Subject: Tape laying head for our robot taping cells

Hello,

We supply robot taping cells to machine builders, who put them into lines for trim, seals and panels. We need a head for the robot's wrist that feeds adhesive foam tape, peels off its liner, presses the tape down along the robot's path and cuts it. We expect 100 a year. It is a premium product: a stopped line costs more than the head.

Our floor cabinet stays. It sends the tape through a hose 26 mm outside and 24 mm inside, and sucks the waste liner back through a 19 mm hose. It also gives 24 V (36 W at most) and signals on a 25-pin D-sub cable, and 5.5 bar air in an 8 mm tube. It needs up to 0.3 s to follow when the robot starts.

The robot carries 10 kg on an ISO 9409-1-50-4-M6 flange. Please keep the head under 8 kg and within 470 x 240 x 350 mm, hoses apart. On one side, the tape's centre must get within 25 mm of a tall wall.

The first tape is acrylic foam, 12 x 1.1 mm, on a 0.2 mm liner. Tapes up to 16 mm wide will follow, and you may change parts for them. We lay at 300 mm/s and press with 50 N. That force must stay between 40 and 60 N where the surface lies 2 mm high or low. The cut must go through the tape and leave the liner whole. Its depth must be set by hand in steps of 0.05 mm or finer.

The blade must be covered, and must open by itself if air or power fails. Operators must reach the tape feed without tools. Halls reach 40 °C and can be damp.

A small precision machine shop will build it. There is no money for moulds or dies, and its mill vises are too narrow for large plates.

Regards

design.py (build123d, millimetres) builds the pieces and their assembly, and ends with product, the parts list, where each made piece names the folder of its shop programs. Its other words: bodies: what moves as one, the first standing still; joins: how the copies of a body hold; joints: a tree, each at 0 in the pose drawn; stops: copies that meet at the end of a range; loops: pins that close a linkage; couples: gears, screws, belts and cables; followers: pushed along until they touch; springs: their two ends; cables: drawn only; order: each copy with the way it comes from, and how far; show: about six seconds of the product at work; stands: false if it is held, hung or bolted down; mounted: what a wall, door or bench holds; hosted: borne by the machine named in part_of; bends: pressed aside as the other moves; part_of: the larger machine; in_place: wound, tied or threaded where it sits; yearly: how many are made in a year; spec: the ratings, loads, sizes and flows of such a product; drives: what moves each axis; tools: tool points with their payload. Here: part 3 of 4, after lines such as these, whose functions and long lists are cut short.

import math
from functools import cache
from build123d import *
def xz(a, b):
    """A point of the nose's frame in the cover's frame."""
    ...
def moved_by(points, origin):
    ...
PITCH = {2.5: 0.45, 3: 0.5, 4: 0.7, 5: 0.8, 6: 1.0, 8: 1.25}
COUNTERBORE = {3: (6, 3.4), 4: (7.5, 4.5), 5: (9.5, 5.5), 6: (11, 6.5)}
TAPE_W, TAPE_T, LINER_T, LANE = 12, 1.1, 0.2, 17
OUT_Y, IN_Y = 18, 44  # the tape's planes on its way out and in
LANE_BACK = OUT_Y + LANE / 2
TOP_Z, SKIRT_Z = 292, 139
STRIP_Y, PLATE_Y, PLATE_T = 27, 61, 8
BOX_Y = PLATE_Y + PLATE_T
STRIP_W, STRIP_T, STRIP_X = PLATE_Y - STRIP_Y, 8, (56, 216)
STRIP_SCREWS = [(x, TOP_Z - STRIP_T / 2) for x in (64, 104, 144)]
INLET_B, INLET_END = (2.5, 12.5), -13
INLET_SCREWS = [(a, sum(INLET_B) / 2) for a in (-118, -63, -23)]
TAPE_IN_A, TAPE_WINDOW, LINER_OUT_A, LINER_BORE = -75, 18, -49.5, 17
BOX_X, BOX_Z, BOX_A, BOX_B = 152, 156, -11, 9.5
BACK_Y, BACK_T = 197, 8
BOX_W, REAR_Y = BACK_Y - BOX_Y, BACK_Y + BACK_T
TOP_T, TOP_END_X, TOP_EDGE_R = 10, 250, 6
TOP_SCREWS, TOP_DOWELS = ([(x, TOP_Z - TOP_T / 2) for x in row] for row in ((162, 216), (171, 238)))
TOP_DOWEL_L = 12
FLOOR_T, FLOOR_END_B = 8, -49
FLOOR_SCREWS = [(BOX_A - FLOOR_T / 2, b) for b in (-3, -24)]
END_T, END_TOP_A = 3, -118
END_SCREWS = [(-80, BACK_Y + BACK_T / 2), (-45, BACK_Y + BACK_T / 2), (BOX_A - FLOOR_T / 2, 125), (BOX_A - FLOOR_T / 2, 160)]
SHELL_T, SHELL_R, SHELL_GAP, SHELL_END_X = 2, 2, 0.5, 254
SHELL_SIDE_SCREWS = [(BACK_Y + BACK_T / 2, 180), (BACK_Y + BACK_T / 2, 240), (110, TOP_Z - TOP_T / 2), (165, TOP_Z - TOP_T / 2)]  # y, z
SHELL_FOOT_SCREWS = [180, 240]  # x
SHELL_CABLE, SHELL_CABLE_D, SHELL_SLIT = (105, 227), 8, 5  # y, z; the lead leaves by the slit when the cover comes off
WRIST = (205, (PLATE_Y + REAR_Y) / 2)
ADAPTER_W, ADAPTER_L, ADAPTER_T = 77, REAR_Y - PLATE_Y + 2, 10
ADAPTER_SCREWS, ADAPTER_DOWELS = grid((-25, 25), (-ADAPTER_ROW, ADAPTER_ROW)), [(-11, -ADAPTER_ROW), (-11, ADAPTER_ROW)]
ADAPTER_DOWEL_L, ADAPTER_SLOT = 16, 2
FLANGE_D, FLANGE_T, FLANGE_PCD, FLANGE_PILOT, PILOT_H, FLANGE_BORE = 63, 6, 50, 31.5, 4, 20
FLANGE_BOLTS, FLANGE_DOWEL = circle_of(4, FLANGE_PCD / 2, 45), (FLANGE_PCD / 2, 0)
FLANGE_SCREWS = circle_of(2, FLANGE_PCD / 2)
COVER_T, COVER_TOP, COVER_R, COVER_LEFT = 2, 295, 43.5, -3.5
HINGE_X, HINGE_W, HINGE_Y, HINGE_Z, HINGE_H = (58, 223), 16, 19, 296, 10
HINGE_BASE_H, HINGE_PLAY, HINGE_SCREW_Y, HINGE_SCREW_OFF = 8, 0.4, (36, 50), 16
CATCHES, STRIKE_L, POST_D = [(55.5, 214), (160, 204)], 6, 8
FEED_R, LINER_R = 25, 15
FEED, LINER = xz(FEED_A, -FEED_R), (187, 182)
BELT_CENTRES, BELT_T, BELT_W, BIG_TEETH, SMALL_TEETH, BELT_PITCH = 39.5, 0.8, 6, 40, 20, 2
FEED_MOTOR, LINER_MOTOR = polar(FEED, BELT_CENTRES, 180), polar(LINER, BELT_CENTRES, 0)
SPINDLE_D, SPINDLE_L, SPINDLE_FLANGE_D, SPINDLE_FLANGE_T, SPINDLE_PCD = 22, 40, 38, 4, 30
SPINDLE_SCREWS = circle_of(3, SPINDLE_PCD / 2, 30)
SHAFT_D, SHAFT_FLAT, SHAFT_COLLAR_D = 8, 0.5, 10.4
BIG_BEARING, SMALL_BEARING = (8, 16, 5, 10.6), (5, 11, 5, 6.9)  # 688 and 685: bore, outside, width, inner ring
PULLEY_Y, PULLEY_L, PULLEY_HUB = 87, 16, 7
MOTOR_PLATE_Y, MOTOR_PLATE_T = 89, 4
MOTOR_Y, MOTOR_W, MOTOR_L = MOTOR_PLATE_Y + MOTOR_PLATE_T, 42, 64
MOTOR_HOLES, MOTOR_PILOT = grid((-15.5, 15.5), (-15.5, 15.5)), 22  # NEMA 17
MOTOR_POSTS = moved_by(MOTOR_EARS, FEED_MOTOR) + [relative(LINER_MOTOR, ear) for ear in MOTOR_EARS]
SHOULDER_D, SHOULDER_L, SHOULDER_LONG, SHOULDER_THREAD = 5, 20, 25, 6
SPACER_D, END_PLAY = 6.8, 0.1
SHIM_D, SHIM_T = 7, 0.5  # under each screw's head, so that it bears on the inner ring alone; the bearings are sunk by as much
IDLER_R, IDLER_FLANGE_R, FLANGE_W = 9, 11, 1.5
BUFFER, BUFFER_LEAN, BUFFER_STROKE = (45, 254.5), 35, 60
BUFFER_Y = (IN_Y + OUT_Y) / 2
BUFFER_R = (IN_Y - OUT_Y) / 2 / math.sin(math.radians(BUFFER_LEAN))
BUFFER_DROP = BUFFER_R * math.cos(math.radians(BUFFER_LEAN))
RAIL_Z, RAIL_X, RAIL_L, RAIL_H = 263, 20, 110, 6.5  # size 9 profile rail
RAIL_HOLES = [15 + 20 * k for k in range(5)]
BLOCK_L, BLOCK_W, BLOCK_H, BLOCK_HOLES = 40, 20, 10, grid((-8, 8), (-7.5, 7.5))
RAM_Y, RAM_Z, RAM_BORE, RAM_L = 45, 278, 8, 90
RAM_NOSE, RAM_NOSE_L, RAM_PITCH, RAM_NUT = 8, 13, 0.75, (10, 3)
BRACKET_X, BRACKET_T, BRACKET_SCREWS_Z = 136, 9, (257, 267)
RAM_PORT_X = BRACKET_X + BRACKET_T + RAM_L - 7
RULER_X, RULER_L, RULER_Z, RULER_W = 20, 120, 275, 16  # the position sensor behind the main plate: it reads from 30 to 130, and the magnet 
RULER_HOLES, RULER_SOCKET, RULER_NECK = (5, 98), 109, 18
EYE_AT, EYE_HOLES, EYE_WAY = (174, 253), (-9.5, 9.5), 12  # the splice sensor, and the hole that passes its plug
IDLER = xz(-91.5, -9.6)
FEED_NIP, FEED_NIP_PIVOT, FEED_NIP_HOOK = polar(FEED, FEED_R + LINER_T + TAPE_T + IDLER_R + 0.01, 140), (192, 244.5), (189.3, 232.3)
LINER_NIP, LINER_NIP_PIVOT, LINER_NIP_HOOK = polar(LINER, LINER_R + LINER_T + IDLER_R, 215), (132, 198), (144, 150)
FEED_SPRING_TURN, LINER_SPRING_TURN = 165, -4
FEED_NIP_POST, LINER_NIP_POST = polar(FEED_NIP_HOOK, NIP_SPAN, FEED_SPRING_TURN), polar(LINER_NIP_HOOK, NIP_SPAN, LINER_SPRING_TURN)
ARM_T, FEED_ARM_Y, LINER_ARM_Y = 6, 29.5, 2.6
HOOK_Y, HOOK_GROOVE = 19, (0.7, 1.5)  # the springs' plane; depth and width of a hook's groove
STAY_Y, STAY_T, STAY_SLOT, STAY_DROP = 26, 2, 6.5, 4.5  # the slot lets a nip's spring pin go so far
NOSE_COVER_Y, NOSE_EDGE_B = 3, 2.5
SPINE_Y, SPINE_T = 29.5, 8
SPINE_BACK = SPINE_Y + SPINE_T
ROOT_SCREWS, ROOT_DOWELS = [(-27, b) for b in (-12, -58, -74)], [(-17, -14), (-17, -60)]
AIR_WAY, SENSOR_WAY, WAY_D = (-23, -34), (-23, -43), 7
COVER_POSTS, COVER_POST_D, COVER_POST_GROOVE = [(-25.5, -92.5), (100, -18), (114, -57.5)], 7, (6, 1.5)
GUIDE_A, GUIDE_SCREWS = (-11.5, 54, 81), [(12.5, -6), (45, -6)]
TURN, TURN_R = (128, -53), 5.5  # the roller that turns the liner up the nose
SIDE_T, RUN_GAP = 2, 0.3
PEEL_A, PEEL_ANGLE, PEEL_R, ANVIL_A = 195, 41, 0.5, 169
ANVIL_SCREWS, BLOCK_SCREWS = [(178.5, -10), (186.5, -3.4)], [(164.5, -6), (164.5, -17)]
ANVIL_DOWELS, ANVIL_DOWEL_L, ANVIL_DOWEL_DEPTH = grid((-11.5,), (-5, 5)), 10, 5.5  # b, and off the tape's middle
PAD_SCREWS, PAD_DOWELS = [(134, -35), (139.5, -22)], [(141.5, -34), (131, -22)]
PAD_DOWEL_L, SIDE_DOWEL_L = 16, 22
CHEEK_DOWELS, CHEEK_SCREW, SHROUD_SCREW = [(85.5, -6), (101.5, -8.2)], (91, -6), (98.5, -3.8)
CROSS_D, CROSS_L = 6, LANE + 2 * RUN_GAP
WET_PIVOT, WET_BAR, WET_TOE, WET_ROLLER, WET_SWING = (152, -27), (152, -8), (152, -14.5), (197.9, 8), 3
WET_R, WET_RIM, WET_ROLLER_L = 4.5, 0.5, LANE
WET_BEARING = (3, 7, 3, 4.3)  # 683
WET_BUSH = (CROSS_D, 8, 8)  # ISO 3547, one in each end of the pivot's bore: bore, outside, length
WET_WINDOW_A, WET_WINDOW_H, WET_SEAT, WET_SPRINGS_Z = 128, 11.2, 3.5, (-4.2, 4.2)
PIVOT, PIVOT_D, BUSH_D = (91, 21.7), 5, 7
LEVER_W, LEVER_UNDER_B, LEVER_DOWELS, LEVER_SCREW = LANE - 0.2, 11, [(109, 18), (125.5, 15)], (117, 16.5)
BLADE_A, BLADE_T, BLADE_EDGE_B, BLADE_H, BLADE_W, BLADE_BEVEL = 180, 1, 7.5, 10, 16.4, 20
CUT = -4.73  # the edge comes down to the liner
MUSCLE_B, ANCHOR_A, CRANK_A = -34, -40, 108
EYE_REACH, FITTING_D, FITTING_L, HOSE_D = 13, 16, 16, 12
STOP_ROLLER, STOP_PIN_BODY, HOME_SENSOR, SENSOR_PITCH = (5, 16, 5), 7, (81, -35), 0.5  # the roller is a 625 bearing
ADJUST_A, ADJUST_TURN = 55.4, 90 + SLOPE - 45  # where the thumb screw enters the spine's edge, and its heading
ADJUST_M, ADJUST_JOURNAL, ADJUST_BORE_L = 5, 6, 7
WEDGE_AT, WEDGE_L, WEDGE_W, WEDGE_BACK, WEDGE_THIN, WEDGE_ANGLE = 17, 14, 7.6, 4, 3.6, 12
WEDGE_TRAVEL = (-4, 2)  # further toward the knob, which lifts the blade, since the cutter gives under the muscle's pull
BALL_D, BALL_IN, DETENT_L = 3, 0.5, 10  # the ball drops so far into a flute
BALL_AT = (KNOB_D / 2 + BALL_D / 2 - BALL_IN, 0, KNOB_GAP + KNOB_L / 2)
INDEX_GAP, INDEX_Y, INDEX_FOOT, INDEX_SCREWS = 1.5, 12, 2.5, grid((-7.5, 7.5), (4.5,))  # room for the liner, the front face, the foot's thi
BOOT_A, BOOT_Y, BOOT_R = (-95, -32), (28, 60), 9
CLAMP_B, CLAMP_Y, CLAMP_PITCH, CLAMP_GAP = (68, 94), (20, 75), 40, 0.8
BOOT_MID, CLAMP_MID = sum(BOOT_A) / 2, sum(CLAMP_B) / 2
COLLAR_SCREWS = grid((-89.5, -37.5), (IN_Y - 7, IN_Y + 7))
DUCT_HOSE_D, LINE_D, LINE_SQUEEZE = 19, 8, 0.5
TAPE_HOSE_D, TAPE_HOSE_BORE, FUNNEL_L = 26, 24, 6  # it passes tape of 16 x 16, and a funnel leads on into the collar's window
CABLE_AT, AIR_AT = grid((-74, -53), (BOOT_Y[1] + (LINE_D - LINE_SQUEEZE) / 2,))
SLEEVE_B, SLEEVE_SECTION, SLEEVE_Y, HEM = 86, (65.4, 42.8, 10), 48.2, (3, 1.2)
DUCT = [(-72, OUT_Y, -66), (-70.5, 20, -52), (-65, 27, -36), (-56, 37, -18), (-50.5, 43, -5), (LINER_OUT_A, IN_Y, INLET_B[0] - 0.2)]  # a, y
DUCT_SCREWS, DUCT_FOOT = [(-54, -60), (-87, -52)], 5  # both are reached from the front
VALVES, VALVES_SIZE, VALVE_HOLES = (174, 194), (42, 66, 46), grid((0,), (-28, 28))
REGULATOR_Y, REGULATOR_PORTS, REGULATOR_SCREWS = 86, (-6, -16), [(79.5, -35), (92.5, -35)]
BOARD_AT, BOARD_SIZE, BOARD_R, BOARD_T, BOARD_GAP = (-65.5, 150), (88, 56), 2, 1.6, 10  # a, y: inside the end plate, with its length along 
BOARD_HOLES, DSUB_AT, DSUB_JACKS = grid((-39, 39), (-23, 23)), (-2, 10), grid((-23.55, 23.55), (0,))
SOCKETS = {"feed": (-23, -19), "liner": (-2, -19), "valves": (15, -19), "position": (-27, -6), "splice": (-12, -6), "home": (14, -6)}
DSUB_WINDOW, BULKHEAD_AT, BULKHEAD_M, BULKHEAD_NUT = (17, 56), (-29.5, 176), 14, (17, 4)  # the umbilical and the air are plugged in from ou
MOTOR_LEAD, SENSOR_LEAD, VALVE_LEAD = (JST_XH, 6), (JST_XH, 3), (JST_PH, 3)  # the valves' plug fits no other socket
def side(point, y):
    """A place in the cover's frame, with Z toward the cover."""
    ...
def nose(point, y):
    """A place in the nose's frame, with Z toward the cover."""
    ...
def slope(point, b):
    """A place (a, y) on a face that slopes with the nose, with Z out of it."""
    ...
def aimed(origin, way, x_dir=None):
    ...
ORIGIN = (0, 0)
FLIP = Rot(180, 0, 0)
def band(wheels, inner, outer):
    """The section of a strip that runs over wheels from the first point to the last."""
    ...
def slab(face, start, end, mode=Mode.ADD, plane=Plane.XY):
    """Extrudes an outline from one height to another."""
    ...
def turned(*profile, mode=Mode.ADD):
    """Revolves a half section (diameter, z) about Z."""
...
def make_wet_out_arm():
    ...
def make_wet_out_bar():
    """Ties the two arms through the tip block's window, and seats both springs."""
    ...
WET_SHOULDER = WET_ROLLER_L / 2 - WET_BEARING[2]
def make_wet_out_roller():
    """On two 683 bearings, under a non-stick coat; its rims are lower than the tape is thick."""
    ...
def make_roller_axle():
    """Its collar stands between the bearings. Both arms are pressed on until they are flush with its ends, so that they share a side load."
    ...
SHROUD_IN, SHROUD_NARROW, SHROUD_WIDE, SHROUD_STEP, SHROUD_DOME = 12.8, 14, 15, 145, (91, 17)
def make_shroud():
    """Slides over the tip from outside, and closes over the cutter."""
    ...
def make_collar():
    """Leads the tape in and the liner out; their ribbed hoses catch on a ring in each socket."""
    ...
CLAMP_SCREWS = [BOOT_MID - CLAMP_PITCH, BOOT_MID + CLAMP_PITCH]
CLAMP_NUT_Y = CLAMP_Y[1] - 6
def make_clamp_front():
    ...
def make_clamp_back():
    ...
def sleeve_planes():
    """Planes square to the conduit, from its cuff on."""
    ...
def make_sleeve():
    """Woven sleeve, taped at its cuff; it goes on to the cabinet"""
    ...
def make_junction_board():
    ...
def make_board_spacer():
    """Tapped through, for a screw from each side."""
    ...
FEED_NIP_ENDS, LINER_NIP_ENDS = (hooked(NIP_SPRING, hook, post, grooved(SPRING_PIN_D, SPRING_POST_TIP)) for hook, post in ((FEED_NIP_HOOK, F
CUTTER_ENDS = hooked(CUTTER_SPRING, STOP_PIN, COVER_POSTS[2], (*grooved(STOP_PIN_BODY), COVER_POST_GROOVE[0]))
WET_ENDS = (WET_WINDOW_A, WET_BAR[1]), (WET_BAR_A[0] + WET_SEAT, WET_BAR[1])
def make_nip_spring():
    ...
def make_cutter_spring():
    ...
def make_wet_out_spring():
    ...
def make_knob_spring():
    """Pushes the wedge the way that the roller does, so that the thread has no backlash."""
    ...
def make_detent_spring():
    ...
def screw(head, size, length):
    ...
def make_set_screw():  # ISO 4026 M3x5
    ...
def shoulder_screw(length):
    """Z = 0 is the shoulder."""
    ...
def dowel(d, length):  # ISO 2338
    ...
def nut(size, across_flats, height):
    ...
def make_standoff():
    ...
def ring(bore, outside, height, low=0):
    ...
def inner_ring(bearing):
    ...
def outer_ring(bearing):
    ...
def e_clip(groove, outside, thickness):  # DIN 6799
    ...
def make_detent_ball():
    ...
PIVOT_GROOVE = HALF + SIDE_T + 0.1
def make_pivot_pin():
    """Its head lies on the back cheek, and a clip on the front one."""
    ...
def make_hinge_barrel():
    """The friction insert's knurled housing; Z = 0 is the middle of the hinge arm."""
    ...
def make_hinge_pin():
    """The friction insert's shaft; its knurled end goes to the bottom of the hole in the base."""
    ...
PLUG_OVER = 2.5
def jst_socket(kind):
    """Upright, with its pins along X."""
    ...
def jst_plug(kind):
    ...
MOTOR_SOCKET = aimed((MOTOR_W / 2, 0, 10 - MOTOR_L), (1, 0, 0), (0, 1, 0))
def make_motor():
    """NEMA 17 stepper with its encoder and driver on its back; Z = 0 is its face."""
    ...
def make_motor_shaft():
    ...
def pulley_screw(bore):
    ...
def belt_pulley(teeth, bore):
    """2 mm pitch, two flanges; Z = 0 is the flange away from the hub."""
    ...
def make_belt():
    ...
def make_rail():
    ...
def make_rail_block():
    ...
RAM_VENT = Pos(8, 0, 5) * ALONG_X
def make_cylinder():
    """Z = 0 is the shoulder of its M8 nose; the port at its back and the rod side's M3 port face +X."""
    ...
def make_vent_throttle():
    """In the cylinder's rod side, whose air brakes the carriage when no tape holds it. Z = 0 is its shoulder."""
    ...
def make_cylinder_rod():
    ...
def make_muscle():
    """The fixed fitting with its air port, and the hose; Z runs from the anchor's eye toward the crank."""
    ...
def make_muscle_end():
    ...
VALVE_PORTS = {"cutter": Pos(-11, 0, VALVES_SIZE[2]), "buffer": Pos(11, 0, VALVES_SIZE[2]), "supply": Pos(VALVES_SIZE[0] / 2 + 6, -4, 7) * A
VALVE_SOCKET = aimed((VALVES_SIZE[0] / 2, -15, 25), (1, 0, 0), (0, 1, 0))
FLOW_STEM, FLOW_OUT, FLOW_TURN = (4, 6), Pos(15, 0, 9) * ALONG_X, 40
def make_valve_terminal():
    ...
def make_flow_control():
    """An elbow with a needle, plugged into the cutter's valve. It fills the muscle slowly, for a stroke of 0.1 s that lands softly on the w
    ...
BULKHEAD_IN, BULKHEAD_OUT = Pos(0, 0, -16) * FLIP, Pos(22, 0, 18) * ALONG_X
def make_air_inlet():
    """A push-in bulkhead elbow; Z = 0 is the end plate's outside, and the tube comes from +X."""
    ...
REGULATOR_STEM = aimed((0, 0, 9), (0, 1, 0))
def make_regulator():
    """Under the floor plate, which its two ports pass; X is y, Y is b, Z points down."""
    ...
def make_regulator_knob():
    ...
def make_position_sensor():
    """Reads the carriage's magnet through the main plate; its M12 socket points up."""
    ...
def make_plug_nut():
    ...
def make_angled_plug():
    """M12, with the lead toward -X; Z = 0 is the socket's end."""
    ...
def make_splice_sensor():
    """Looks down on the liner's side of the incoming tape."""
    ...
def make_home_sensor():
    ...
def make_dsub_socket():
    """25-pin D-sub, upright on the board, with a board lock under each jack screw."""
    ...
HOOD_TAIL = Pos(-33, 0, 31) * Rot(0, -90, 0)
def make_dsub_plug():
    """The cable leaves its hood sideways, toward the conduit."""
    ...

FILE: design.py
def make_grommet():
    with BuildPart() as grommet:
        turned((5, -1.5), (11, -1.5), (11, 0), (SHELL_CABLE_D, 0), (SHELL_CABLE_D, SHELL_T), (11, SHELL_T), (11, SHELL_T + 1.5), (5, SHELL_T + 1.5))
    return grommet.part


TAPE_TAIL = 15


def make_tape():
    """The threaded tape, just cut: in through the collar, round the buffer and the feed roller and down the nose; its liner goes on to the duct."""
    both, half = LINER_T + TAPE_T, TAPE_W / 2
    low, high = BUFFER[1] - BUFFER_DROP, FEED_NIP[1] - IDLER_R - both
    inward = [(*xz(TAPE_IN_A - 2, SLEEVE_B - 2), 0), (*IDLER, IDLER_R), (195, low + 100, 100), (185, low, 0)]
    outward = [(185, high, 0), (*FEED_NIP, -IDLER_R - both), (*FEED, FEED_R), (*xz(BLADE_A - 2, 0), 0)]
    peel = xz(PEEL_A - PEEL_R / math.tan(math.radians(PEEL_ANGLE / 2)), -PEEL_R)
    back = [(*xz(BLADE_A - 5, 0), 0), (*peel, PEEL_R), (*xz(*TURN), TURN_R), (*LINER, LINER_R), (*xz(DUCT[0][0], DUCT[0][2] + 3), 0)]
    roller = xz(*WET_ROLLER)
    laid = [(*xz(BLADE_A + 2, 0.1), 0), (*xz(PEEL_A - 1, 3.1), -3), (*roller, -WET_R - TAPE_T), (roller[0] + TAPE_TAIL, roller[1] - WET_R - TAPE_T, 0)]
    flat = lambda y: Plane(side(ORIGIN, y))
    lean = Plane(side(BUFFER, BUFFER_Y) * LEAN)
    section = lambda plane, u, v, way: Face(Wire.make_polygon([plane.from_local_coords((u, v + way * t, w)) for t, w in ((0, -half), (0, half), (both, half), (both, -half))]))
    with BuildPart() as tape:
        slab(band(inward, 0, both), -half, half, plane=flat(IN_Y))
        loft([section(flat(IN_Y), 185, low, -1), section(lean, -0.0, -BUFFER_R, -1).moved(Pos(10, 0, 0))])
        slab(band([(10, -BUFFER_R, 0), (0, 0, BUFFER_R), (10, BUFFER_R, 0)], 0, both), -half, half, plane=lean)
        loft([section(lean, 10, BUFFER_R, 1), section(flat(OUT_Y), 185, high, 1)])
        for wheels, thick in ((outward, both), (back, LINER_T), (laid, TAPE_T)):
            slab(band(wheels, 0, thick), -half, half, plane=flat(OUT_Y))
    return tape.part


# ---------------------------------------------------------------- where the pieces sit

TIP, CONDUIT = nose(ORIGIN, OUT_Y), slope(ORIGIN, 0)
MOUNT = Pos(*WRIST, TOP_Z)
FLOOR = nose((BOX_A - FLOOR_T, 0), BOX_Y) * Rot(0, 90, 0)
REGULATOR = FLOOR * Pos(REGULATOR_Y - BOX_Y, 0, FLOOR_T)
BOARD = slope(BOARD_AT, BOX_B - BOARD_GAP) * FLIP * Rot(0, 0, -90)
DSUB = BOARD * Pos(*DSUB_AT) * FLIP
BULKHEAD = slope(BULKHEAD_AT, BOX_B + END_T) * Rot(0, 0, -90)
TERMINAL = side(VALVES, BACK_Y)
FLOW_CONTROL = TERMINAL * VALVE_PORTS["cutter"] * Rot(0, 0, FLOW_TURN)
CARRIAGE = side((BUFFER[0], RAIL_Z), PLATE_Y - BLOCK_H)
RAM = aimed((BRACKET_X + BRACKET_T, RAM_Y, RAM_Z), (1, 0, 0), (0, 1, 0))
RULER_PLUG = Pos(RULER_X + RULER_SOCKET, BOX_Y + RULER_W / 2, RULER_Z + RULER_NECK)
SPINE = nose(ORIGIN, SPINE_BACK)
THUMB = SPINE * ADJUSTER
WEDGE = SPINE * Pos(*by_adjuster(0, WEDGE_AT), SPINE_T / 2) * Rot(0, 0, ADJUST_TURN - 90)
DETENT = THUMB * Pos(BALL_AT) * ALONG_X
DETENT_ENDS = [DETENT * Pos(0, 0, DETENT_SEAT - BALL_AT[0] + z) for z in (0, DETENT_L)]
MUSCLE = nose((ANCHOR_A + EYE_REACH, MUSCLE_B), OUT_Y) * ALONG_X
BLADE = TIP * Pos(BLADE_A, BLADE_EDGE_B) * ALONG_X
SPINDLES, MOTORS = (FEED, LINER), (FEED_MOTOR, LINER_MOTOR)
MOTOR_PLACES = [side(p, MOTOR_Y) * Rot(0, 0, turn) for p, turn in zip(MOTORS, (0, 90))]
HINGES = [Pos(x, HINGE_Y, HINGE_Z) for x in HINGE_X]
HINGE_INSERTS = [hinge * Rot(0, turn, 0) for hinge, turn in zip(HINGES, (90, -90))]
STAYS = [side(FEED_NIP_POST, STAY_Y) * Rot(0, 0, FEED_SPRING_TURN + 180), side(LINER_NIP_POST, STAY_Y - STAY_T) * Rot(0, 0, LINER_SPRING_TURN + 180) * FLIP]
WET_BEARINGS = [TIP * Pos(*WET_ROLLER, z) for z in (-WET_ROLLER_L / 2, WET_SHOULDER)]
ON_BOARD = {name: BOARD * Pos(*p, BOARD_T) for name, p in SOCKETS.items()}
MOTOR_PLUGS = [ON_BOARD["feed"], ON_BOARD["liner"], *[place * MOTOR_SOCKET for place in MOTOR_PLACES]]
SENSOR_PLUGS, VALVE_PLUGS = [ON_BOARD[name] for name in ("position", "splice", "home")], [ON_BOARD["valves"], TERMINAL * VALVE_SOCKET]

# Each idler's axle, at its shoulder, and the back of its lane: buffer, inlet, feed nip, liner nip.
AXLES = [CARRIAGE * CARRIAGE_AXLE, side(IDLER, PLATE_Y), side(FEED_NIP, FEED_ARM_Y), side(LINER_NIP, LINER_ARM_Y + ARM_T) * FLIP]
WHEELS = [axle * Pos(0, 0, length - LANE - END_PLAY) for axle, length in zip(AXLES, (SHOULDER_L, SHOULDER_LONG, SHOULDER_L, SHOULDER_L))]
SMALL_BEARINGS = [wheel * Pos(0, 0, z) for wheel in WHEELS for z in (SHIM_T, LANE - SHIM_T - SMALL_BEARING[2])]
BIG_BEARINGS = [side(p, y) for p in SPINDLES for y in (BOX_Y, BOX_Y - SPINDLE_L + BIG_BEARING[2])]


def both_sides(gap):
    """Places for a pair of side pieces, back one first."""
    return [TIP * Pos(0, 0, -gap - SIDE_T), TIP * Pos(0, 0, gap)]


def front(points, y, frame=side):
    return [frame(p, y) for p in points]


def behind(points, y, frame=side):
    return [frame(p, y) * FLIP for p in points]


def spring_place(ends, y, frame=side):
    start, end = (frame(p, y).position for p in ends)
    return aimed(start, end - start, (end - start).cross(Vector(0, 1, 0)))


FIXED, MOVING = HALF + SIDE_T, CROSS_L / 2 + SIDE_T
SUNK = {size: depth for size, (_, depth) in COUNTERBORE.items()}

# What each set of screws holds: head, size, length and places. The tip's two cap screws, the set screws, the axles and the muscle's studs
# go in with threadlocker
SCREWS = {
    "rail": ("Cap", 3, 10, front([(RAIL_X + u, RAIL_Z) for u in RAIL_HOLES], PLATE_Y - RAIL_H + SUNK[3])),
    "carriage": ("Cap", 3, 6, [CARRIAGE * Pos(*p, 3) for p in BLOCK_HOLES]),
    "bracket": ("Cap", 3, 25, front([(BRACKET_X + BRACKET_T / 2, z) for z in BRACKET_SCREWS_Z], RAM_Y - 7 + SUNK[3])),
    "spindles": ("Cap", 3, 10, front(moved_by(SPINDLE_SCREWS, FEED) + moved_by(SPINDLE_SCREWS, LINER), PLATE_Y - SPINDLE_FLANGE_T)),
    "posts": ("Cap", 4, 16, behind(CATCHES + [FEED_NIP_PIVOT, LINER_NIP_PIVOT, FEED_NIP_POST, LINER_NIP_POST], BOX_Y)),
    "feed nip": ("Button", 4, 8, front([FEED_NIP_PIVOT], FEED_ARM_Y - 1)),
    "liner nip": ("Button", 4, 8, front([LINER_NIP_PIVOT], LINER_ARM_Y - 1)),
    "position sensor": ("Cap", 3, 20, behind([(RULER_X + u, RULER_Z) for u in RULER_HOLES], BOX_Y + RULER_W - SUNK[3])),
    "splice sensor": ("Cap", 3, 30, front([(EYE_AT[0], EYE_AT[1] + v) for v in EYE_HOLES], PLATE_Y - 22)),
    "motors": ("Button", 3, 8, front(moved_by(MOTOR_HOLES, FEED_MOTOR) + moved_by(MOTOR_HOLES, LINER_MOTOR), MOTOR_PLATE_Y)),
    "motor plates": ("Cap", 4, 10, behind(MOTOR_POSTS, MOTOR_Y)),

    "top plate": ("Cap", 4, 12, front(TOP_SCREWS, PLATE_Y + SUNK[4])),
    "floor plate": ("Cap", 3, 12, front(FLOOR_SCREWS, PLATE_Y + SUNK[3], nose)),
    "back plate top": ("Cap", 4, 12, behind(TOP_SCREWS, REAR_Y - SUNK[4])),
    "back plate floor": ("Cap", 3, 12, behind(FLOOR_SCREWS, REAR_Y - SUNK[3], nose)),
    "strip": ("Cap", 3, 12, behind(STRIP_SCREWS, BOX_Y - SUNK[3])),
    "inlet": ("Cap", 4, 35, front(INLET_SCREWS, STRIP_Y + SUNK[4], nose)),
    "collar": ("Cap", 3, 12, [slope(p, INLET_B[0] + SUNK[3]) * FLIP for p in COLLAR_SCREWS]),
    "clamp middle": ("Cap", 4, 10, front([(BOOT_MID, CLAMP_MID)], CLAMP_Y[0] + SUNK[4], nose)),
    "clamp": ("Cap", 4, 50, front([(a, CLAMP_MID) for a in CLAMP_SCREWS], CLAMP_Y[0] + SUNK[4], nose)),
    "duct": ("Cap", 4, 12, front(DUCT_SCREWS, PLATE_Y - DUCT_FOOT, nose)),
    "nose": ("Cap", 5, 40, front(ROOT_SCREWS, SPINE_Y, nose)),
    "tip": ("Cap", 4, 16, behind(PAD_SCREWS, SPINE_BACK, nose)),
    "tape guide": ("Cap", 4, 25, front(GUIDE_SCREWS[1:], NOSE_COVER_Y + COVER_T + 6.5, nose)),
    "liner guide": ("Cap", 3, 10, behind(liner_guide_screws(), SPINE_BACK + 4, nose)),
    "cover posts": ("Cap", 4, 16, behind(COVER_POSTS, SPINE_BACK, nose)),
    "nose cover": ("Button", 4, 8, front(COVER_POSTS, NOSE_COVER_Y, nose)),
    "nose cover and guide": ("Button", 4, 35, front(GUIDE_SCREWS[:1], NOSE_COVER_Y, nose)),
    "back guide": ("Button", 3, 8, behind(ANVIL_SCREWS + BLOCK_SCREWS, OUT_Y + FIXED, nose)),
    "front guide": ("Button", 3, 8, front(ANVIL_SCREWS + BLOCK_SCREWS, OUT_Y - FIXED, nose)),
    "back cheek": ("Button", 3, 8, behind([CHEEK_SCREW], OUT_Y + FIXED, nose)),
    "front cheek": ("Button", 3, 8, front([CHEEK_SCREW, SHROUD_SCREW], OUT_Y - FIXED, nose)),
    "back crank": ("Button", 3, 8, behind([LEVER_SCREW, (CRANK_A, MUSCLE_B)], OUT_Y + MOVING, nose)),
    "front crank": ("Button", 3, 8, front([LEVER_SCREW, (CRANK_A, MUSCLE_B)], OUT_Y - MOVING, nose)),
    "stop roller": ("Button", 3, 6, [TIP * Pos(*STOP_PIN, STOP_END - 0.5) * FLIP]),
    "knob index": ("Button", 3, 8, front([by_adjuster(*p) for p in INDEX_SCREWS], SPINE_Y - INDEX_FOOT, nose)),
    "back wet-out": ("Button", 3, 8, behind(WET_SCREWS, OUT_Y + MOVING, nose)),
    "front wet-out": ("Button", 3, 8, front(WET_SCREWS, OUT_Y - MOVING, nose)),
    "blade": ("Button", 2.5, 8, [BLADE * Pos(*p, BLADE_T + SIDE_T) for p in BLADE_HOLES]),
    "shroud front": ("Button", 4, 14, front(PAD_SCREWS[:1], OUT_Y - SHROUD_WIDE, nose)),
    "shroud back": ("Button", 3, 12, behind([SHROUD_SCREW], OUT_Y + SHROUD_WIDE, nose)),
    "valves": ("Cap", 4, 20, front(moved_by(VALVE_HOLES, VALVES), BACK_Y - 14)),
    "board": ("Cap", 3, 6, [BOARD * Pos(*p, BOARD_T) for p in BOARD_HOLES]),
    "board spacers": ("Cap", 3, 8, [slope(p, BOX_B + END_T) for p in on_end_plate(*BOARD_HOLES)]),
    "regulator": ("Cap", 3, 16, [REGULATOR * Pos(y - REGULATOR_Y, b, 9) for y, b in REGULATOR_SCREWS]),
    "end plate": ("Button", 3, 8, [slope(p, BOX_B + END_T) for p in END_SCREWS]),
    "housing side": ("Button", 3, 8, [aimed((BOX_X - SHELL_T, y, z), (-1, 0, 0)) for y, z in SHELL_SIDE_SCREWS]),
    "housing foot": ("Button", 3, 8, [Pos(x, BACK_Y + BACK_T / 2, BOX_Z - SHELL_T) * FLIP for x in SHELL_FOOT_SCREWS]),
    "hinge bases": ("Button", 4, 12, [Pos(*p, TOP_Z + HINGE_BASE_H - 2.4) for p in hinge_screws()]),
    "hinge arms": ("Cap", 4, 12, front([(x, HINGE_Z) for x in HINGE_X], 0)),
    "strikes": ("Button", 4, 6, front(CATCHES, 0)),
    "wrist adapter": ("Cap", 4, 10, [MOUNT * place for place in under(SUNK[4], FLANGE_SCREWS)]),
    "robot": ("Cap", 6, 16, [MOUNT * place for place in under(SUNK[6], FLANGE_BOLTS)]),
    "adapter": ("Cap", 5, 20, [MOUNT * place for place in on(ADAPTER_T, ADAPTER_SCREWS)]),
}


def screws(*kind):
    """Every copy of one kind of screw."""
    return [place * screw(*kind) for *other, places in SCREWS.values() if tuple(other) == kind for place in places]


def screw_name(head, size, length):
    return f"{head} screw M{size}x{length}"


def held(*jobs):
    """The names of the screws that do these jobs."""
    names, count = {}, {}
    for job, (*kind, places) in SCREWS.items():
        piece = screw_name(*kind)
        names[job] = [f"{piece}-{count.get(piece, 0) + k + 1}" for k in range(len(places))]
        count[piece] = count.get(piece, 0) + len(places)
    return [name for job in jobs for name in names[job]]


def copies(piece, places):
    return [place * piece for place in places]


if __name__ == "__main__":
    assembly = Compound(children=[
        side(ORIGIN, BOX_Y) * make_main_plate(),  # Main plate-1
        side(ORIGIN, REAR_Y) * make_back_plate(),  # Back plate-1
        Pos(BOX_X, BOX_Y, TOP_Z - TOP_T) * make_top_plate(),  # Top plate-1
        FLOOR * make_floor_plate(),  # Floor plate-1
        slope(ORIGIN, BOX_B) * make_end_plate(),  # End plate-1
        Pos(BOX_X, BOX_Y + SHELL_GAP, BOX_Z - SHELL_T) * make_housing_cover(),  # Housing cover-1
        Pos(STRIP_X[0], STRIP_Y, TOP_Z - STRIP_T) * make_top_strip(),  # Top strip-1
        nose(ORIGIN, PLATE_Y) * make_inlet_plate(),  # Inlet plate-1
        MOUNT * make_adapter_plate(),  # Adapter plate-1
        MOUNT * Pos(0, 0, ADAPTER_T) * make_wrist_adapter(),  # Wrist adapter-1
        MOUNT * Pos(*FLANGE_DOWEL) * dowel(6, ADAPTER_T + 2 * FLANGE_T),  # Flange dowel-1
        *copies(dowel(4, ADAPTER_DOWEL_L), [MOUNT * Pos(*p, -ADAPTER_DOWEL_L / 2) for p in ADAPTER_DOWELS]),  # Adapter dowel
        *copies(dowel(4, TOP_DOWEL_L), [side(p, y + TOP_DOWEL_L / 2) for y in (BOX_Y, BACK_Y) for p in TOP_DOWELS]),  # Frame dowel
        side(ORIGIN, COVER_T) * make_main_cover(),  # Main cover-1
        *copies(make_hinge_arm(), HINGES),  # Hinge arm
        HINGES[0] * make_hinge_base_left(),  # Hinge base left-1
        HINGES[1] * make_hinge_base_right(),  # Hinge base right-1
        *copies(make_hinge_pin(), HINGE_INSERTS),  # Hinge pin
        *copies(make_hinge_barrel(), HINGE_INSERTS),  # Hinge barrel
        *copies(nut(4, *NUT_SIZE), [side((x, HINGE_Z), NUT_AT) * FLIP * Rot(0, 0, 90) for x in HINGE_X] + behind([(a, CLAMP_MID) for a in CLAMP_SCREWS], CLAMP_NUT_Y, nose)),  # Nut M4
        *copies(make_strike(), front(CATCHES, COVER_T + STRIKE_L)),  # Strike
        *copies(make_catch_post(), front(CATCHES, PLATE_Y)),  # Catch post
        *copies(dowel(6, 3), front(CATCHES, COVER_T + STRIKE_L + 3)),  # Magnet
        CARRIAGE * Pos(*CARRIAGE_MAGNET, -7) * dowel(6, 10),  # Carriage magnet-1
        *copies(make_spindle_housing(), front(SPINDLES, BOX_Y)),  # Spindle housing
        *copies(inner_ring(BIG_BEARING), BIG_BEARINGS),  # Spindle inner ring
        *copies(outer_ring(BIG_BEARING), BIG_BEARINGS),  # Spindle outer ring
        *copies(make_drive_shaft(), front(SPINDLES, PULLEY_Y)),  # Drive shaft
        *copies(make_shaft_spacer(), front(SPINDLES, PULLEY_Y - PULLEY_L)),  # Shaft spacer
        side(FEED, LANE_BACK) * make_feed_roller(),  # Feed roller-1
        side(LINER, LANE_BACK) * make_liner_roller(),  # Liner roller-1
        *copies(belt_pulley(BIG_TEETH, SHAFT_D), front(SPINDLES, PULLEY_Y)),  # Spindle pulley
        *copies(belt_pulley(SMALL_TEETH, 5), front(MOTORS, PULLEY_Y)),  # Motor pulley
        *copies(make_set_screw(), [side(p, LANE_BACK) * HUB_SCREW * Pos(0, 0, -SHAFT_FLAT) for p in SPINDLES]
                + [side(p, PULLEY_Y) * pulley_screw(bore) for points, bore in ((SPINDLES, SHAFT_D), (MOTORS, 5)) for p in points]),  # Set screw
        *copies(make_belt(), [side(p, PULLEY_Y - 1.5) * Rot(0, 0, turn) for p, turn in zip(SPINDLES, (180, 0))]),  # Belt
        *copies(make_motor(), MOTOR_PLACES),  # Motor
        *copies(make_motor_shaft(), front(MOTORS, MOTOR_Y)),  # Motor shaft
        *copies(make_motor_plate(), [side(p, MOTOR_Y) * Rot(0, 0, turn) for p, turn in zip(MOTORS, (0, 180))]),  # Motor plate
        *copies(make_standoff(), behind(MOTOR_POSTS, BOX_Y)),  # Standoff
        side((RAIL_X, RAIL_Z), PLATE_Y) * make_rail(),  # Rail-1
        side((BUFFER[0], RAIL_Z), PLATE_Y) * make_rail_block(),  # Rail block-1
        CARRIAGE * make_carriage(),  # Carriage-1
        aimed((BRACKET_X, PLATE_Y, RAM_Z), (1, 0, 0), (0, 0, 1)) * make_cylinder_bracket(),  # Cylinder bracket-1
        RAM * make_cylinder(),  # Cylinder-1
        RAM * make_cylinder_rod(),  # Cylinder rod-1
        RAM * RAM_VENT * make_vent_throttle(),  # Vent throttle-1
        RAM * Pos(0, 0, -BRACKET_T - RAM_NUT[1]) * nut(RAM_NOSE, *RAM_NUT),  # Cylinder nut-1
        CARRIAGE * CARRIAGE_ROD * nut(4, 7, 2.2),  # Rod nut-1
        WHEELS[0] * make_buffer_pulley(),  # Buffer pulley-1
        WHEELS[1] * make_inlet_idler(),  # Inlet idler-1
        *copies(make_nip_core(), WHEELS[2:]),  # Nip core
        *copies(make_nip_tyre(), [wheel * Pos(0, 0, FLANGE_W) for wheel in WHEELS[2:]]),  # Nip tyre
        *copies(inner_ring(SMALL_BEARING), SMALL_BEARINGS),  # Idler inner ring
        *copies(outer_ring(SMALL_BEARING), SMALL_BEARINGS),  # Idler outer ring
        *copies(shoulder_screw(SHOULDER_L), [AXLES[0], *AXLES[2:], nose(TURN, SPINE_Y)]),  # Axle
        AXLES[1] * shoulder_screw(SHOULDER_LONG),  # Inlet axle-1
        *copies(make_idler_spacer(), [AXLES[0], *AXLES[2:], TIP * Pos(*STOP_PIN, STOP_SEAT)]),  # Idler spacer
        *copies(make_bearing_sleeve(), [wheel * Pos(0, 0, SHIM_T + SMALL_BEARING[2]) for wheel in WHEELS]),  # Bearing sleeve
        *copies(ring(SHOULDER_D + 0.05, SHIM_D, SHIM_T), [wheel * Pos(0, 0, LANE - SHIM_T) for wheel in WHEELS]),  # Axle shim
        AXLES[1] * make_inlet_spacer(),  # Inlet spacer-1
        side(FEED_NIP_PIVOT, FEED_ARM_Y + ARM_T) * make_feed_nip_arm(),  # Feed nip arm-1
        side(LINER_NIP_PIVOT, LINER_ARM_Y + ARM_T) * make_liner_nip_arm(),  # Liner nip arm-1
        *copies(make_nip_bush(), [side(FEED_NIP_PIVOT, FEED_ARM_Y + ARM_T), side(LINER_NIP_PIVOT, LINER_ARM_Y + ARM_T)]),  # Nip bush
        side(FEED_NIP_PIVOT, PLATE_Y) * make_feed_nip_post(),  # Feed nip post-1
        side(LINER_NIP_PIVOT, PLATE_Y) * make_liner_nip_post(),  # Liner nip post-1
        *copies(ring(4.3, 9, 0.8), [side(FEED_NIP_PIVOT, FEED_ARM_Y - 0.2), side(LINER_NIP_PIVOT, LINER_ARM_Y - 0.2)]),  # Washer
        *copies(make_spring_pin(), [side(FEED_NIP_HOOK, FEED_ARM_Y + ARM_T), side(LINER_NIP_HOOK, LINER_ARM_Y) * FLIP]),  # Spring pin
        *copies(make_spring_post(), front([FEED_NIP_POST, LINER_NIP_POST], PLATE_Y)),  # Spring post
        *copies(make_nip_stay(), STAYS),  # Nip stay
        *copies(e_clip(*STAY_CLIP), [side(p, STAY_CLIP_Y) * Rot(0, 0, 90) for p in (FEED_NIP_POST, LINER_NIP_POST)]),  # Stay clip
        *copies(make_nip_spring(), [spring_place(ends, HOOK_Y) for ends in (FEED_NIP_ENDS, LINER_NIP_ENDS)]),  # Nip spring
        SPINE * make_nose_spine(),  # Nose spine-1
        nose(ORIGIN, PLATE_Y) * make_nose_block(),  # Nose block-1
        *copies(dowel(4, 40), front(ROOT_DOWELS, BOX_Y, nose)),  # Nose dowel
        side(ORIGIN, NOSE_COVER_Y + COVER_T) * make_nose_cover(),  # Nose cover-1
        *copies(make_cover_post(), front(COVER_POSTS, SPINE_Y, nose)),  # Cover post
        nose(ORIGIN, SPINE_Y) * make_tape_guide(),  # Tape guide-1
        SPINE * LOWER_EDGE * make_liner_guide(),  # Liner guide-1
        nose(ORIGIN, 0) * make_corner_duct(),  # Corner duct-1
        nose(TURN, SPINE_Y - 0.2) * make_turn_roller(),  # Turn roller-1
        TIP * make_tip_block(),  # Tip block-1
        *copies(dowel(3, PAD_DOWEL_L), front(PAD_DOWELS, SPINE_BACK, nose)),  # Tip dowel
        TIP * make_anvil(),  # Anvil-1
        *copies(dowel(3, ANVIL_DOWEL_L), [TIP * place * Pos(0, 0, -ANVIL_DOWEL_L / 2) for place in anvil_dowels(1)]),  # Anvil dowel
        *copies(make_side_guide(), both_sides(HALF)),  # Side guide
        *copies(make_cheek(), both_sides(HALF)),  # Cheek
        *copies(dowel(3, SIDE_DOWEL_L), [TIP * Pos(*p, -FIXED) for p in CHEEK_DOWELS]),  # Cheek dowel
        TIP * Pos(*PIVOT) * make_pivot_pin(),  # Pivot pin-1
        TIP * Pos(*PIVOT, PIVOT_GROOVE) * e_clip(*PIVOT_CLIP),  # Pivot clip-1
        TIP * make_cutter_lever(),  # Cutter lever-1
        TIP * Pos(*PIVOT, -LEVER_W / 2) * make_lever_bush(),  # Lever bush-1
        BLADE * make_blade(),  # Blade-1
        BLADE * Pos(0, 0, BLADE_T) * make_blade_clamp(),  # Blade clamp-1
        *copies(make_crank(), both_sides(CROSS_L / 2)),  # Crank
        *copies(dowel(3, SIDE_DOWEL_L), [TIP * Pos(*p, -MOVING) for p in LEVER_DOWELS]),  # Crank dowel
        TIP * Pos(*STOP_PIN) * make_stop_pin(),  # Stop pin-1
        TIP * Pos(*STOP_PIN, STOP_END) * sleeve(*STOP_ROLLER),  # Stop roller-1
        TIP * Pos(*STOP_PIN, STOP_END) * FLIP * ring(3.2, 7, 0.5),  # Stop washer-1
        *copies(make_cross_pin(), [TIP * Pos(*p, -CROSS_L / 2) for p in ((CRANK_A, MUSCLE_B), WET_PIVOT)]),  # Cross pin
        *copies(make_muscle_eye(), [TIP * Pos(ANCHOR_A, MUSCLE_B), TIP * Pos(CRANK_A, MUSCLE_B) * Rot(0, 0, 180)]),  # Muscle eye
        MUSCLE * make_muscle(),  # Muscle-1
        MUSCLE * make_muscle_end(),  # Muscle end-1
        SPINE * Pos(ANCHOR_A, MUSCLE_B) * make_anchor_pin(),  # Anchor pin-1
        SPINE * Pos(ANCHOR_A, MUSCLE_B, ANCHOR_GROOVE) * e_clip(*ANCHOR_CLIP),  # Clip-1
        spring_place(CUTTER_ENDS, OUT_Y, nose) * make_cutter_spring(),  # Cutter spring-1
        THUMB * make_adjuster(),  # Adjuster-1
        THUMB * make_knob_index(),  # Knob index-1
        WEDGE * make_stop_wedge(),  # Stop wedge-1
        THUMB * Pos(0, 0, -WEDGE_AT) * make_knob_spring(),  # Knob spring-1
        DETENT * make_detent_ball(),  # Detent ball-1
        DETENT_ENDS[0] * make_detent_spring(),  # Detent spring-1
        *copies(sleeve(*WET_BUSH), [TIP * Pos(*WET_PIVOT, z) for z in (-HALF, HALF - WET_BUSH[2])]),  # Wet-out bush
        *copies(make_wet_out_arm(), both_sides(CROSS_L / 2)),  # Wet-out arm
        TIP * make_wet_out_bar(),  # Wet-out bar-1
        TIP * Pos(*WET_ROLLER) * make_wet_out_roller(),  # Wet-out roller-1
        TIP * Pos(*WET_ROLLER) * make_roller_axle(),  # Roller axle-1
        *copies(inner_ring(WET_BEARING), WET_BEARINGS),  # Roller inner ring
        *copies(outer_ring(WET_BEARING), WET_BEARINGS),  # Roller outer ring
        *copies(make_wet_out_spring(), [spring_place(WET_ENDS, OUT_Y - z, nose) for z in WET_SPRINGS_Z]),  # Wet-out spring
        TIP * make_shroud(),  # Shroud-1
        CONDUIT * make_collar(),  # Collar-1
        CONDUIT * make_clamp_front(),  # Clamp front-1
        CONDUIT * make_clamp_back(),  # Clamp back-1
        CONDUIT * make_sleeve(),  # Sleeve-1
        *copies(ring(3, 4, 4, -4), [slope(p, INLET_B[1]) * FLIP for p in COLLAR_SCREWS]),  # Insert M3
        nose((BOOT_MID, CLAMP_MID), BOOT_Y[0]) * ring(4, 5, 6, -6),  # Insert M4-1
        TERMINAL * make_valve_terminal(),  # Valve terminal-1
        FLOW_CONTROL * make_flow_control(),  # Flow control-1
        BULKHEAD * make_air_inlet(),  # Air inlet-1
        BULKHEAD * Pos(0, 0, -END_T - BULKHEAD_NUT[1]) * nut(BULKHEAD_M, *BULKHEAD_NUT),  # Inlet nut-1
        REGULATOR * make_regulator(),  # Regulator-1
        REGULATOR * REGULATOR_STEM * Pos(0, 0, 12) * make_regulator_knob(),  # Regulator knob-1
        side((RULER_X, RULER_Z), BOX_Y) * make_position_sensor(),  # Position sensor-1
        RULER_PLUG * Pos(0, 0, -5) * make_plug_nut(),  # Plug nut-1
        RULER_PLUG * make_angled_plug(),  # Angled plug-1
        side(EYE_AT, PLATE_Y) * make_splice_sensor(),  # Splice sensor-1
        nose(HOME_SENSOR, SPINE_Y) * FLIP * make_home_sensor(),  # Home sensor-1
        nose(HOME_SENSOR, SPINE_BACK) * FLIP * nut(5, 8, 2.7),  # Sensor nut-1
        BOARD * make_junction_board(),  # Junction board-1
        *copies(make_board_spacer(), [BOARD * Pos(*p, -BOARD_GAP) for p in BOARD_HOLES]),  # Board spacer
        DSUB * make_dsub_socket(),  # Umbilical socket-1
        DSUB * make_dsub_plug(),  # Umbilical plug-1
        *copies(jst_socket(MOTOR_LEAD), MOTOR_PLUGS[:2]),  # Motor socket
        *copies(jst_plug(MOTOR_LEAD), MOTOR_PLUGS),  # Motor plug
        *copies(jst_socket(SENSOR_LEAD), SENSOR_PLUGS),  # Sensor socket
        *copies(jst_plug(SENSOR_LEAD), SENSOR_PLUGS),  # Sensor plug
        VALVE_PLUGS[0] * jst_socket(VALVE_LEAD),  # Valve socket-1
        *copies(jst_plug(VALVE_LEAD), VALVE_PLUGS),  # Valve plug
        aimed((BOX_X, *SHELL_CABLE), (-1, 0, 0)) * make_grommet(),  # Grommet-1
        Location() * make_tape(),  # Tape-1
        *screws("Cap", 3, 6),  # Cap screw M3x6
        *screws("Cap", 3, 8),  # Cap screw M3x8
        *screws("Cap", 3, 10),  # Cap screw M3x10
        *screws("Cap", 3, 12),  # Cap screw M3x12
        *screws("Cap", 3, 16),  # Cap screw M3x16
        *screws("Cap", 3, 20),  # Cap screw M3x20

        *screws("Cap", 3, 25),  # Cap screw M3x25
        *screws("Cap", 3, 30),  # Cap screw M3x30
        *screws("Cap", 4, 10),  # Cap screw M4x10
        *screws("Cap", 4, 12),  # Cap screw M4x12
        *screws("Cap", 4, 16),  # Cap screw M4x16
        *screws("Cap", 4, 20),  # Cap screw M4x20
        *screws("Cap", 4, 25),  # Cap screw M4x25
        *screws("Cap", 4, 35),  # Cap screw M4x35
        *screws("Cap", 4, 50),  # Cap screw M4x50
        *screws("Cap", 5, 20),  # Cap screw M5x20
        *screws("Cap", 5, 40),  # Cap screw M5x40
        *screws("Cap", 6, 16),  # Cap screw M6x16
        *screws("Button", 2.5, 8),  # Button screw M2.5x8
        *screws("Button", 3, 6),  # Button screw M3x6
        *screws("Button", 3, 8),  # Button screw M3x8
        *screws("Button", 3, 12),  # Button screw M3x12
        *screws("Button", 4, 6),  # Button screw M4x6
        *screws("Button", 4, 8),  # Button screw M4x8
        *screws("Button", 4, 12),  # Button screw M4x12
        *screws("Button", 4, 14),  # Button screw M4x14
        *screws("Button", 4, 35),  # Button screw M4x35
    ])


# ---------------------------------------------------------------- the product

def numbered(piece, *numbers):
    return [f"{piece}-{k}" for k in numbers]


def spot(place):
    return [round(v, 3) for v in place.position]


def axis_of(place):
    return [round(v, 5) for v in Plane(place).z_dir]


FRONT, BACK, UP, LEFT = [0, -1, 0], [0, 1, 0], [0, 0, 1], [-1, 0, 0]
DOWN_NOSE, OUT_OF_NOSE = axis_of(MUSCLE), axis_of(CONDUIT)
against = lambda way: [-v for v in way]


def put(names, way=None, travel=80):
    step = {"put": [names] if isinstance(names, str) else names}
    return step | {"from": way, "travel": travel} if way else step


def driven(job):
    """The step that drives one set of screws."""
    *_, length, places = SCREWS[job]
    return put(held(job), axis_of(places[0]), length + 8)


def group(name, steps, way, travel=120):
    return [{"group": name, "steps": steps}, put("@" + name, way, travel)]


def rings(kind, k):
    return [f"{kind} inner ring-{k}", f"{kind} outer ring-{k}"]


def idler_steps(k, name, wheel, spacer, axle):
    """An idler is built on the bench, and goes on between its spacer and its shim."""
    way = axis_of(AXLES[k])
    bench = [put(wheel[0]), *[put(tyre, way, 30) for tyre in wheel[1:]], put(rings("Idler", 2 * k + 1), against(way), 20),
             put(f"Bearing sleeve-{k + 1}", way, 20), put(rings("Idler", 2 * k + 2), way, 20)]
    return [put(spacer, way), *group(name, bench, way), put(f"Axle shim-{k + 1}", way, 20), put(axle, way, 50)]


def motor_steps(k):
    """A motor gets its plate and pulley on the bench."""
    bench = [put(f"Motor plate-{k}"), put([f"Motor-{k}", f"Motor shaft-{k}"], BACK, 40), put(held("motors")[4 * k - 4:4 * k], FRONT, 16), put(f"Motor pulley-{k}", FRONT, 30), put(f"Set screw-{k + 4}", UP, 12)]
    return group(f"motor {k}", bench, BACK)


def plug_steps(piece, places, *numbers):
    return [put(f"{piece}-{k}", axis_of(places[k - 1]), 12) for k in numbers]


def made(material, finish, *names, **more):
    return {name: {"folder": name.lower().replace(" ", "_").replace("-", "_"), "material": material, "finish": finish, **more} for name in names}


def unit(name, finish, material, grams, *threads, **more):
    return {"bought": name, "finish": finish, "material": material, "grams": grams, **({"threads": list(threads)} if threads else {}), **more}


def thread(male, d, place, depth, pitch=None):
    """A thread from a place, against its Z."""
    return {"male": male, "d": d, "pitch": pitch or PITCH[d], "from": spot(place), "to": spot(place * Pos(0, 0, -depth))}


def hinge(name, on_body, place, moves=None, **more):
    return {"name": name, "type": "hinge", "on": on_body, "moves": moves or name, "at": spot(place), "axis": axis_of(place), **more}


def spring(copy, bodies, ends, y, frame=side):
    return {"copy": copy, "from": [bodies[0], spot(frame(ends[0], y))], "to": [bodies[1], spot(frame(ends[1], y))]}


ALUMINIUM, SHEET, STAINLESS, TURNING_STEEL = "aluminium 6061-T6", "aluminium 5052-H32", "stainless steel 304", "stainless steel 303"
BLACK, SILVER, PALE, NYLON = "#1b1b1d anodised aluminium", "#d9dadc anodised aluminium", "#e6e6e4 paint", "#242426 plastic"
MOTOR_NAME = "NEMA 17 closed-loop stepper motor with encoder and driver, position and torque modes, 24 V 12 W 0.3 N m"
MUSCLE_NAME = "pneumatic muscle actuator, 10 mm bore, 88 long, M6 studs, 6 bar"
CYLINDER_NAME = "slim round pneumatic cylinder, 8 mm bore, 60 stroke, 6 bar"
RAIL_NAME, REGULATOR_NAME, PLUG_NAME = "linear guide MGN9H, rail 110", "miniature relieving pressure regulator, 0.5 to 7 bar", "M12 angled sensor plug, 4 poles"
HINGE_NAME = "friction torque hinge insert, knurled, 7 housing, 4 shaft, 0.1 N m"
DARK_SCREWS = {"Cap": [(4, 10), (4, 35), (4, 50)], "Button": [(4, 14), (3, 12)]}
PATCHED_SCREWS = {"Cap": [], "Button": [(2.5, 8), (3, 6), (3, 8), (4, 6), (4, 8)]}  # they clamp thin sheet, and are bought with a nylon locking patch, DIN 267-28
BOARD_SOCKETS = [*numbered("Motor socket", 1, 2), *numbered("Sensor socket", 1, 2, 3), "Valve socket-1"]
FEED_SPEED = 300  # mm a second
turns = lambda tape, radius: round(math.degrees(tape / radius))
STROKE = [round(math.dist(swung((CRANK_A, MUSCLE_B), swing), (ANCHOR_A, MUSCLE_B)) - CRANK_A + ANCHOR_A + spare, 1) for swing, spare in ((CUT, -0.1), (0, 0.1))]
ADJUST_TURNS = [round(360 * end / PITCH[ADJUST_M]) for end in WEDGE_TRAVEL]


def lead(d, finish, *stations):
    """A cable or tube through points; each is a place, or a place and the body that it lies on."""
    stations = [s if isinstance(s, tuple) and isinstance(s[0], str) else ("frame", s) for s in stations]
    points = [Vector(p) for _, p in stations]
    runs = [q - p for p, q in zip(points, points[1:])]
    ways = [runs[0], *(a / a.length ** 2 + b / b.length ** 2 for a, b in zip(runs, runs[1:])), runs[-1]]
    return {"d": d, "finish": finish, "through": [[body, [round(v, 2) for v in p], [round(v, 3) for v in way.normalized()]] for (body, _), p, way in zip(stations, points, ways)]}


def at(a, y, b):
    return nose((a, b), y).position


def in_sleeve(start, end):
    """From the sleeve's far end down to the clamp, drawing out from one place in its section to another."""
    first, last = Vector(start[0] - BOOT_MID, start[1] - SLEEVE_Y), Vector(*end)
    points = [plane.from_local_coords(first + (last - first) * min(max(k - 1, 0) / 4, 1)) for k, plane in enumerate(sleeve_planes())]
    return [(CONDUIT * Pos(p)).position for p in reversed(points)]


def into(place, gap=2):
    """The last stretch of a lead or tube, square onto a place."""
    return [(place * Pos(0, 0, z)).position for z in (gap, 0)]


def plugged(place, kind):
    return into(place * Pos(0, 0, kind[0][3] + PLUG_OVER))


def port(name):
    return into(TERMINAL * VALVE_PORTS[name])


def regulator_port(b):
    return [at(BOX_A - FLOOR_T - gap, REGULATOR_Y, b) for gap in (2, 0)]


BLUE, GREY = "#2f7fd0 plastic", "#3a3a3c rubber"
PLUG_TAIL = (RULER_PLUG * Pos(-33, 0, 13)).position

# Supply: one rail, 24 V 1.5 A from the cabinet through the 25-pin umbilical, fused at 2 A on the junction board. The cell's stop circuit cuts it.
#   Feed motor, 0.5 A: its own driver and encoder; step, direction, enable and alarm; lead from J2.
#   Liner motor, 0.5 A: the same driver in torque mode, so that it takes up whatever the feed gives and keeps 10 N (0.15 N m) on the liner; torque, direction, enable and alarm; lead from J3.
#   Cutter and buffer valves, 0.04 A each: the cabinet switches their plus and they return to 0 V, so that an earth fault moves nothing; diodes on the board; lead from J4. Without power both vent.
#   Buffer position (IO-Link), splice and blade home sensors, 0.07 A together: cabinet inputs; leads from J5, J6 and J7.
#   The six leads have slack enough to be plugged in with the end plate drawn out.
# Air: 5.5 bar through the 8 mm tube to the inlet on the end plate, and on to the valve terminal; one valve fills the muscle through the flow control, the other the buffer's cylinder through the regulator.
#   The cylinder's rod side breathes through its throttle.
CABLES = [
    lead(TAPE_HOSE_D, "white plastic", *in_sleeve((TAPE_IN_A, IN_Y), (-9.5, -3.5)), at(TAPE_IN_A, IN_Y, SLEEVE_B)),  # tape hose
    lead(DUCT_HOSE_D, GREY, *in_sleeve((LINER_OUT_A, IN_Y), (11.5, 5.5)), at(LINER_OUT_A, IN_Y, SLEEVE_B)),  # liner hose
    lead(LINE_D, GREY, *in_sleeve(CABLE_AT, (-7, 15)), at(*CABLE_AT, CLAMP_B[1]), at(*CABLE_AT, CLAMP_B[0]), at(*CABLE_AT, CLAMP_B[0] - 2), at(-69, 70, 42), at(-61, 86, 31), *into(DSUB * HOOD_TAIL)),  # umbilical
    lead(LINE_D, BLUE, *in_sleeve(AIR_AT, (2, 17)), at(*AIR_AT, CLAMP_B[1]), at(*AIR_AT, CLAMP_B[0]), at(-50, 72, 47), at(-41, 92, 34), at(-32, 122, 30), *into(BULKHEAD * BULKHEAD_OUT)),  # air
    lead(LINE_D, BLUE, *into(BULKHEAD * BULKHEAD_IN)[::-1], (266, 178, 190), (235, 186, 190), *port("supply")),
    lead(4, BLUE, ("muscle", at(AIR_WAY[0], OUT_Y + 16, MUSCLE_B)), *[at(AIR_WAY[0], y, AIR_WAY[1]) for y in (45, BOX_Y, 96)], (261, 117, 183), (256, 130, 196), (240, 136, 209), (205, 136, 213), (188, 141, 212), *into(FLOW_CONTROL * FLOW_OUT)),
    lead(4, BLUE, *port("buffer")[::-1], (186, 134, 197), (203, 121, 209), (228, 120, 209), (251, 109, 207), (265, 93, 200), *regulator_port(REGULATOR_PORTS[1])),
    lead(4, BLUE, *regulator_port(REGULATOR_PORTS[0])[::-1], at(-38, 84, -9), (260, 80, 216), (252, 83, 240), (247, 91, 260), (234, 87, 275), (RAM_PORT_X, 72, RAM_Z), (RAM_PORT_X, BOX_Y, RAM_Z), (RAM_PORT_X, RAM_Y + 13, RAM_Z)),
    lead(4, GREY, *plugged(MOTOR_PLUGS[2], MOTOR_LEAD)[::-1], (236, 141, 259), (236, 115, 268), (223, 100, 254), (221, 108, 234), (234, 124, 231), *plugged(ON_BOARD["feed"], MOTOR_LEAD)),
    lead(4, GREY, *plugged(MOTOR_PLUGS[3], MOTOR_LEAD)[::-1], (229, 155, 231), (229, 185, 241), (224, 194, 261), (220, 169, 276), (222, 149, 247), (236, 148, 237), *plugged(ON_BOARD["liner"], MOTOR_LEAD)),
    lead(3, GREY, *plugged(VALVE_PLUGS[1], VALVE_LEAD)[::-1], (218, 172, 183), (224, 174, 204), (227, 173, 219), (237, 167, 233), *plugged(ON_BOARD["valves"], VALVE_LEAD)),
    lead(4, "black rubber", PLUG_TAIL, PLUG_TAIL - Vector(2, 0, 0), (80, 80, 302), (75, 92, 281), (90, 102, 255), (117, 105, 227), *[(BOX_X + x, *SHELL_CABLE) for x in (-8, 5)],
         (185, 105, 227), (205, 105, 221), (226, 111, 218), (242, 120, 221), *plugged(ON_BOARD["position"], SENSOR_LEAD)),
    lead(3, GREY, *[(EYE_AT[0], y, EYE_AT[1]) for y in (PLATE_Y, BOX_Y + 1)], (172, 81, 245), (170, 86, 235), (168, 94, 223), (166, 120, 218), (182, 140, 224), (206, 136, 222), (235, 136, 220), *plugged(ON_BOARD["splice"], SENSOR_LEAD)),
    lead(3, GREY, *[at(HOME_SENSOR[0], SPINE_Y + y, HOME_SENSOR[1]) for y in (14, 15)], (311, 52, 87), (303, 60, 97), (278, 49, 130), (259, 46, 161), (255, 53, 168), *[at(SENSOR_WAY[0], y, SENSOR_WAY[1]) for y in (PLATE_Y + 1, BOX_Y)],
         (257, 90, 172), (256, 120, 172), (252, 155, 172), (238, 168, 177), (229, 169, 196), (236, 165, 215), *plugged(ON_BOARD["home"], SENSOR_LEAD)),
]


def run(tape, seconds, **moves):
    wheels = {"feed": FEED_R, "liner": LINER_R, "buffer pulley": BUFFER_R, "inlet idler": IDLER_R, "feed nip roller": IDLER_R, "liner nip roller": IDLER_R, "turn roller": TURN_R, "wet-out roller": WET_R}
    return {"move": {name: turns(tape, radius) for name, radius in wheels.items()} | {name.replace("_", "-"): value for name, value in moves.items()}, "seconds": seconds}


product = {
    "name": "Tape applicator head",
    "yearly": 100,
    "part_of": "robot taping cell", "stands": False, "mounted": ["Wrist adapter-1", *held("robot")],
    "pieces": {
        **made(ALUMINIUM, BLACK, "Main plate", "Back plate", "Top plate", "Floor plate", "Nose block", "Tip block", "Cutter lever", "Wet-out bar", "Feed nip arm", "Liner nip arm", "Wrist adapter"),
        **made(ALUMINIUM, BLACK, "Nose spine", threads=[thread(False, 5, Pos(*HOME_SENSOR, SPINE_T), SPINE_T, SENSOR_PITCH)]),
        **made(ALUMINIUM, SILVER, "Top strip", "Inlet plate", "Adapter plate", "Cylinder bracket", "Spindle housing", "Catch post", "Cover post"),
        **made(ALUMINIUM, SILVER, "Carriage", threads=[thread(False, 4, CARRIAGE_ROD, 9), thread(False, 4, CARRIAGE_AXLE, 7)]),
        **made(ALUMINIUM, "#4a4a4c anodised aluminium", "Feed roller"),
        **made(ALUMINIUM, PALE, "Main cover", "Nose cover", "End plate"),
        **made(SHEET, BLACK, "Housing cover", "Motor plate"),
        **made(STAINLESS, "blackened steel", "Cheek", "Wet-out arm", "Side guide", "Blade clamp"), **made(STAINLESS, "stainless steel", "Nip stay"),
        **made(TURNING_STEEL, "stainless steel", "Drive shaft", "Shaft spacer", "Liner roller", "Idler spacer", "Inlet spacer", "Bearing sleeve", "Feed nip post", "Liner nip post", "Spring pin", "Spring post", "Cross pin", "Roller axle", "Board spacer"),
        **made("alloy steel 42CrMo4", "blackened steel", "Adjuster", threads=[thread(True, ADJUST_M, Pos(0, 0, -ADJUST_SHOULDER - RELIEF_L), ADJUST_TIP - ADJUST_SHOULDER - RELIEF_L)]),
        **made("alloy steel 42CrMo4", "blackened steel", "Crank", "Anchor pin", "Stop pin"),
        **made("free-cutting steel 11SMnPb30", "zinc steel", "Strike"),
        **made("tool steel O1", "steel", "Anvil", "Blade"), **made("case-hardening steel 16MnCr5", "steel", "Stop wedge", threads=[thread(False, ADJUST_M, aimed((0, 0, 0), (0, -1, 0)), WEDGE_L)]),
        **made("brass C360", "brass", "Lever bush", "Nip bush", "Muscle eye"),
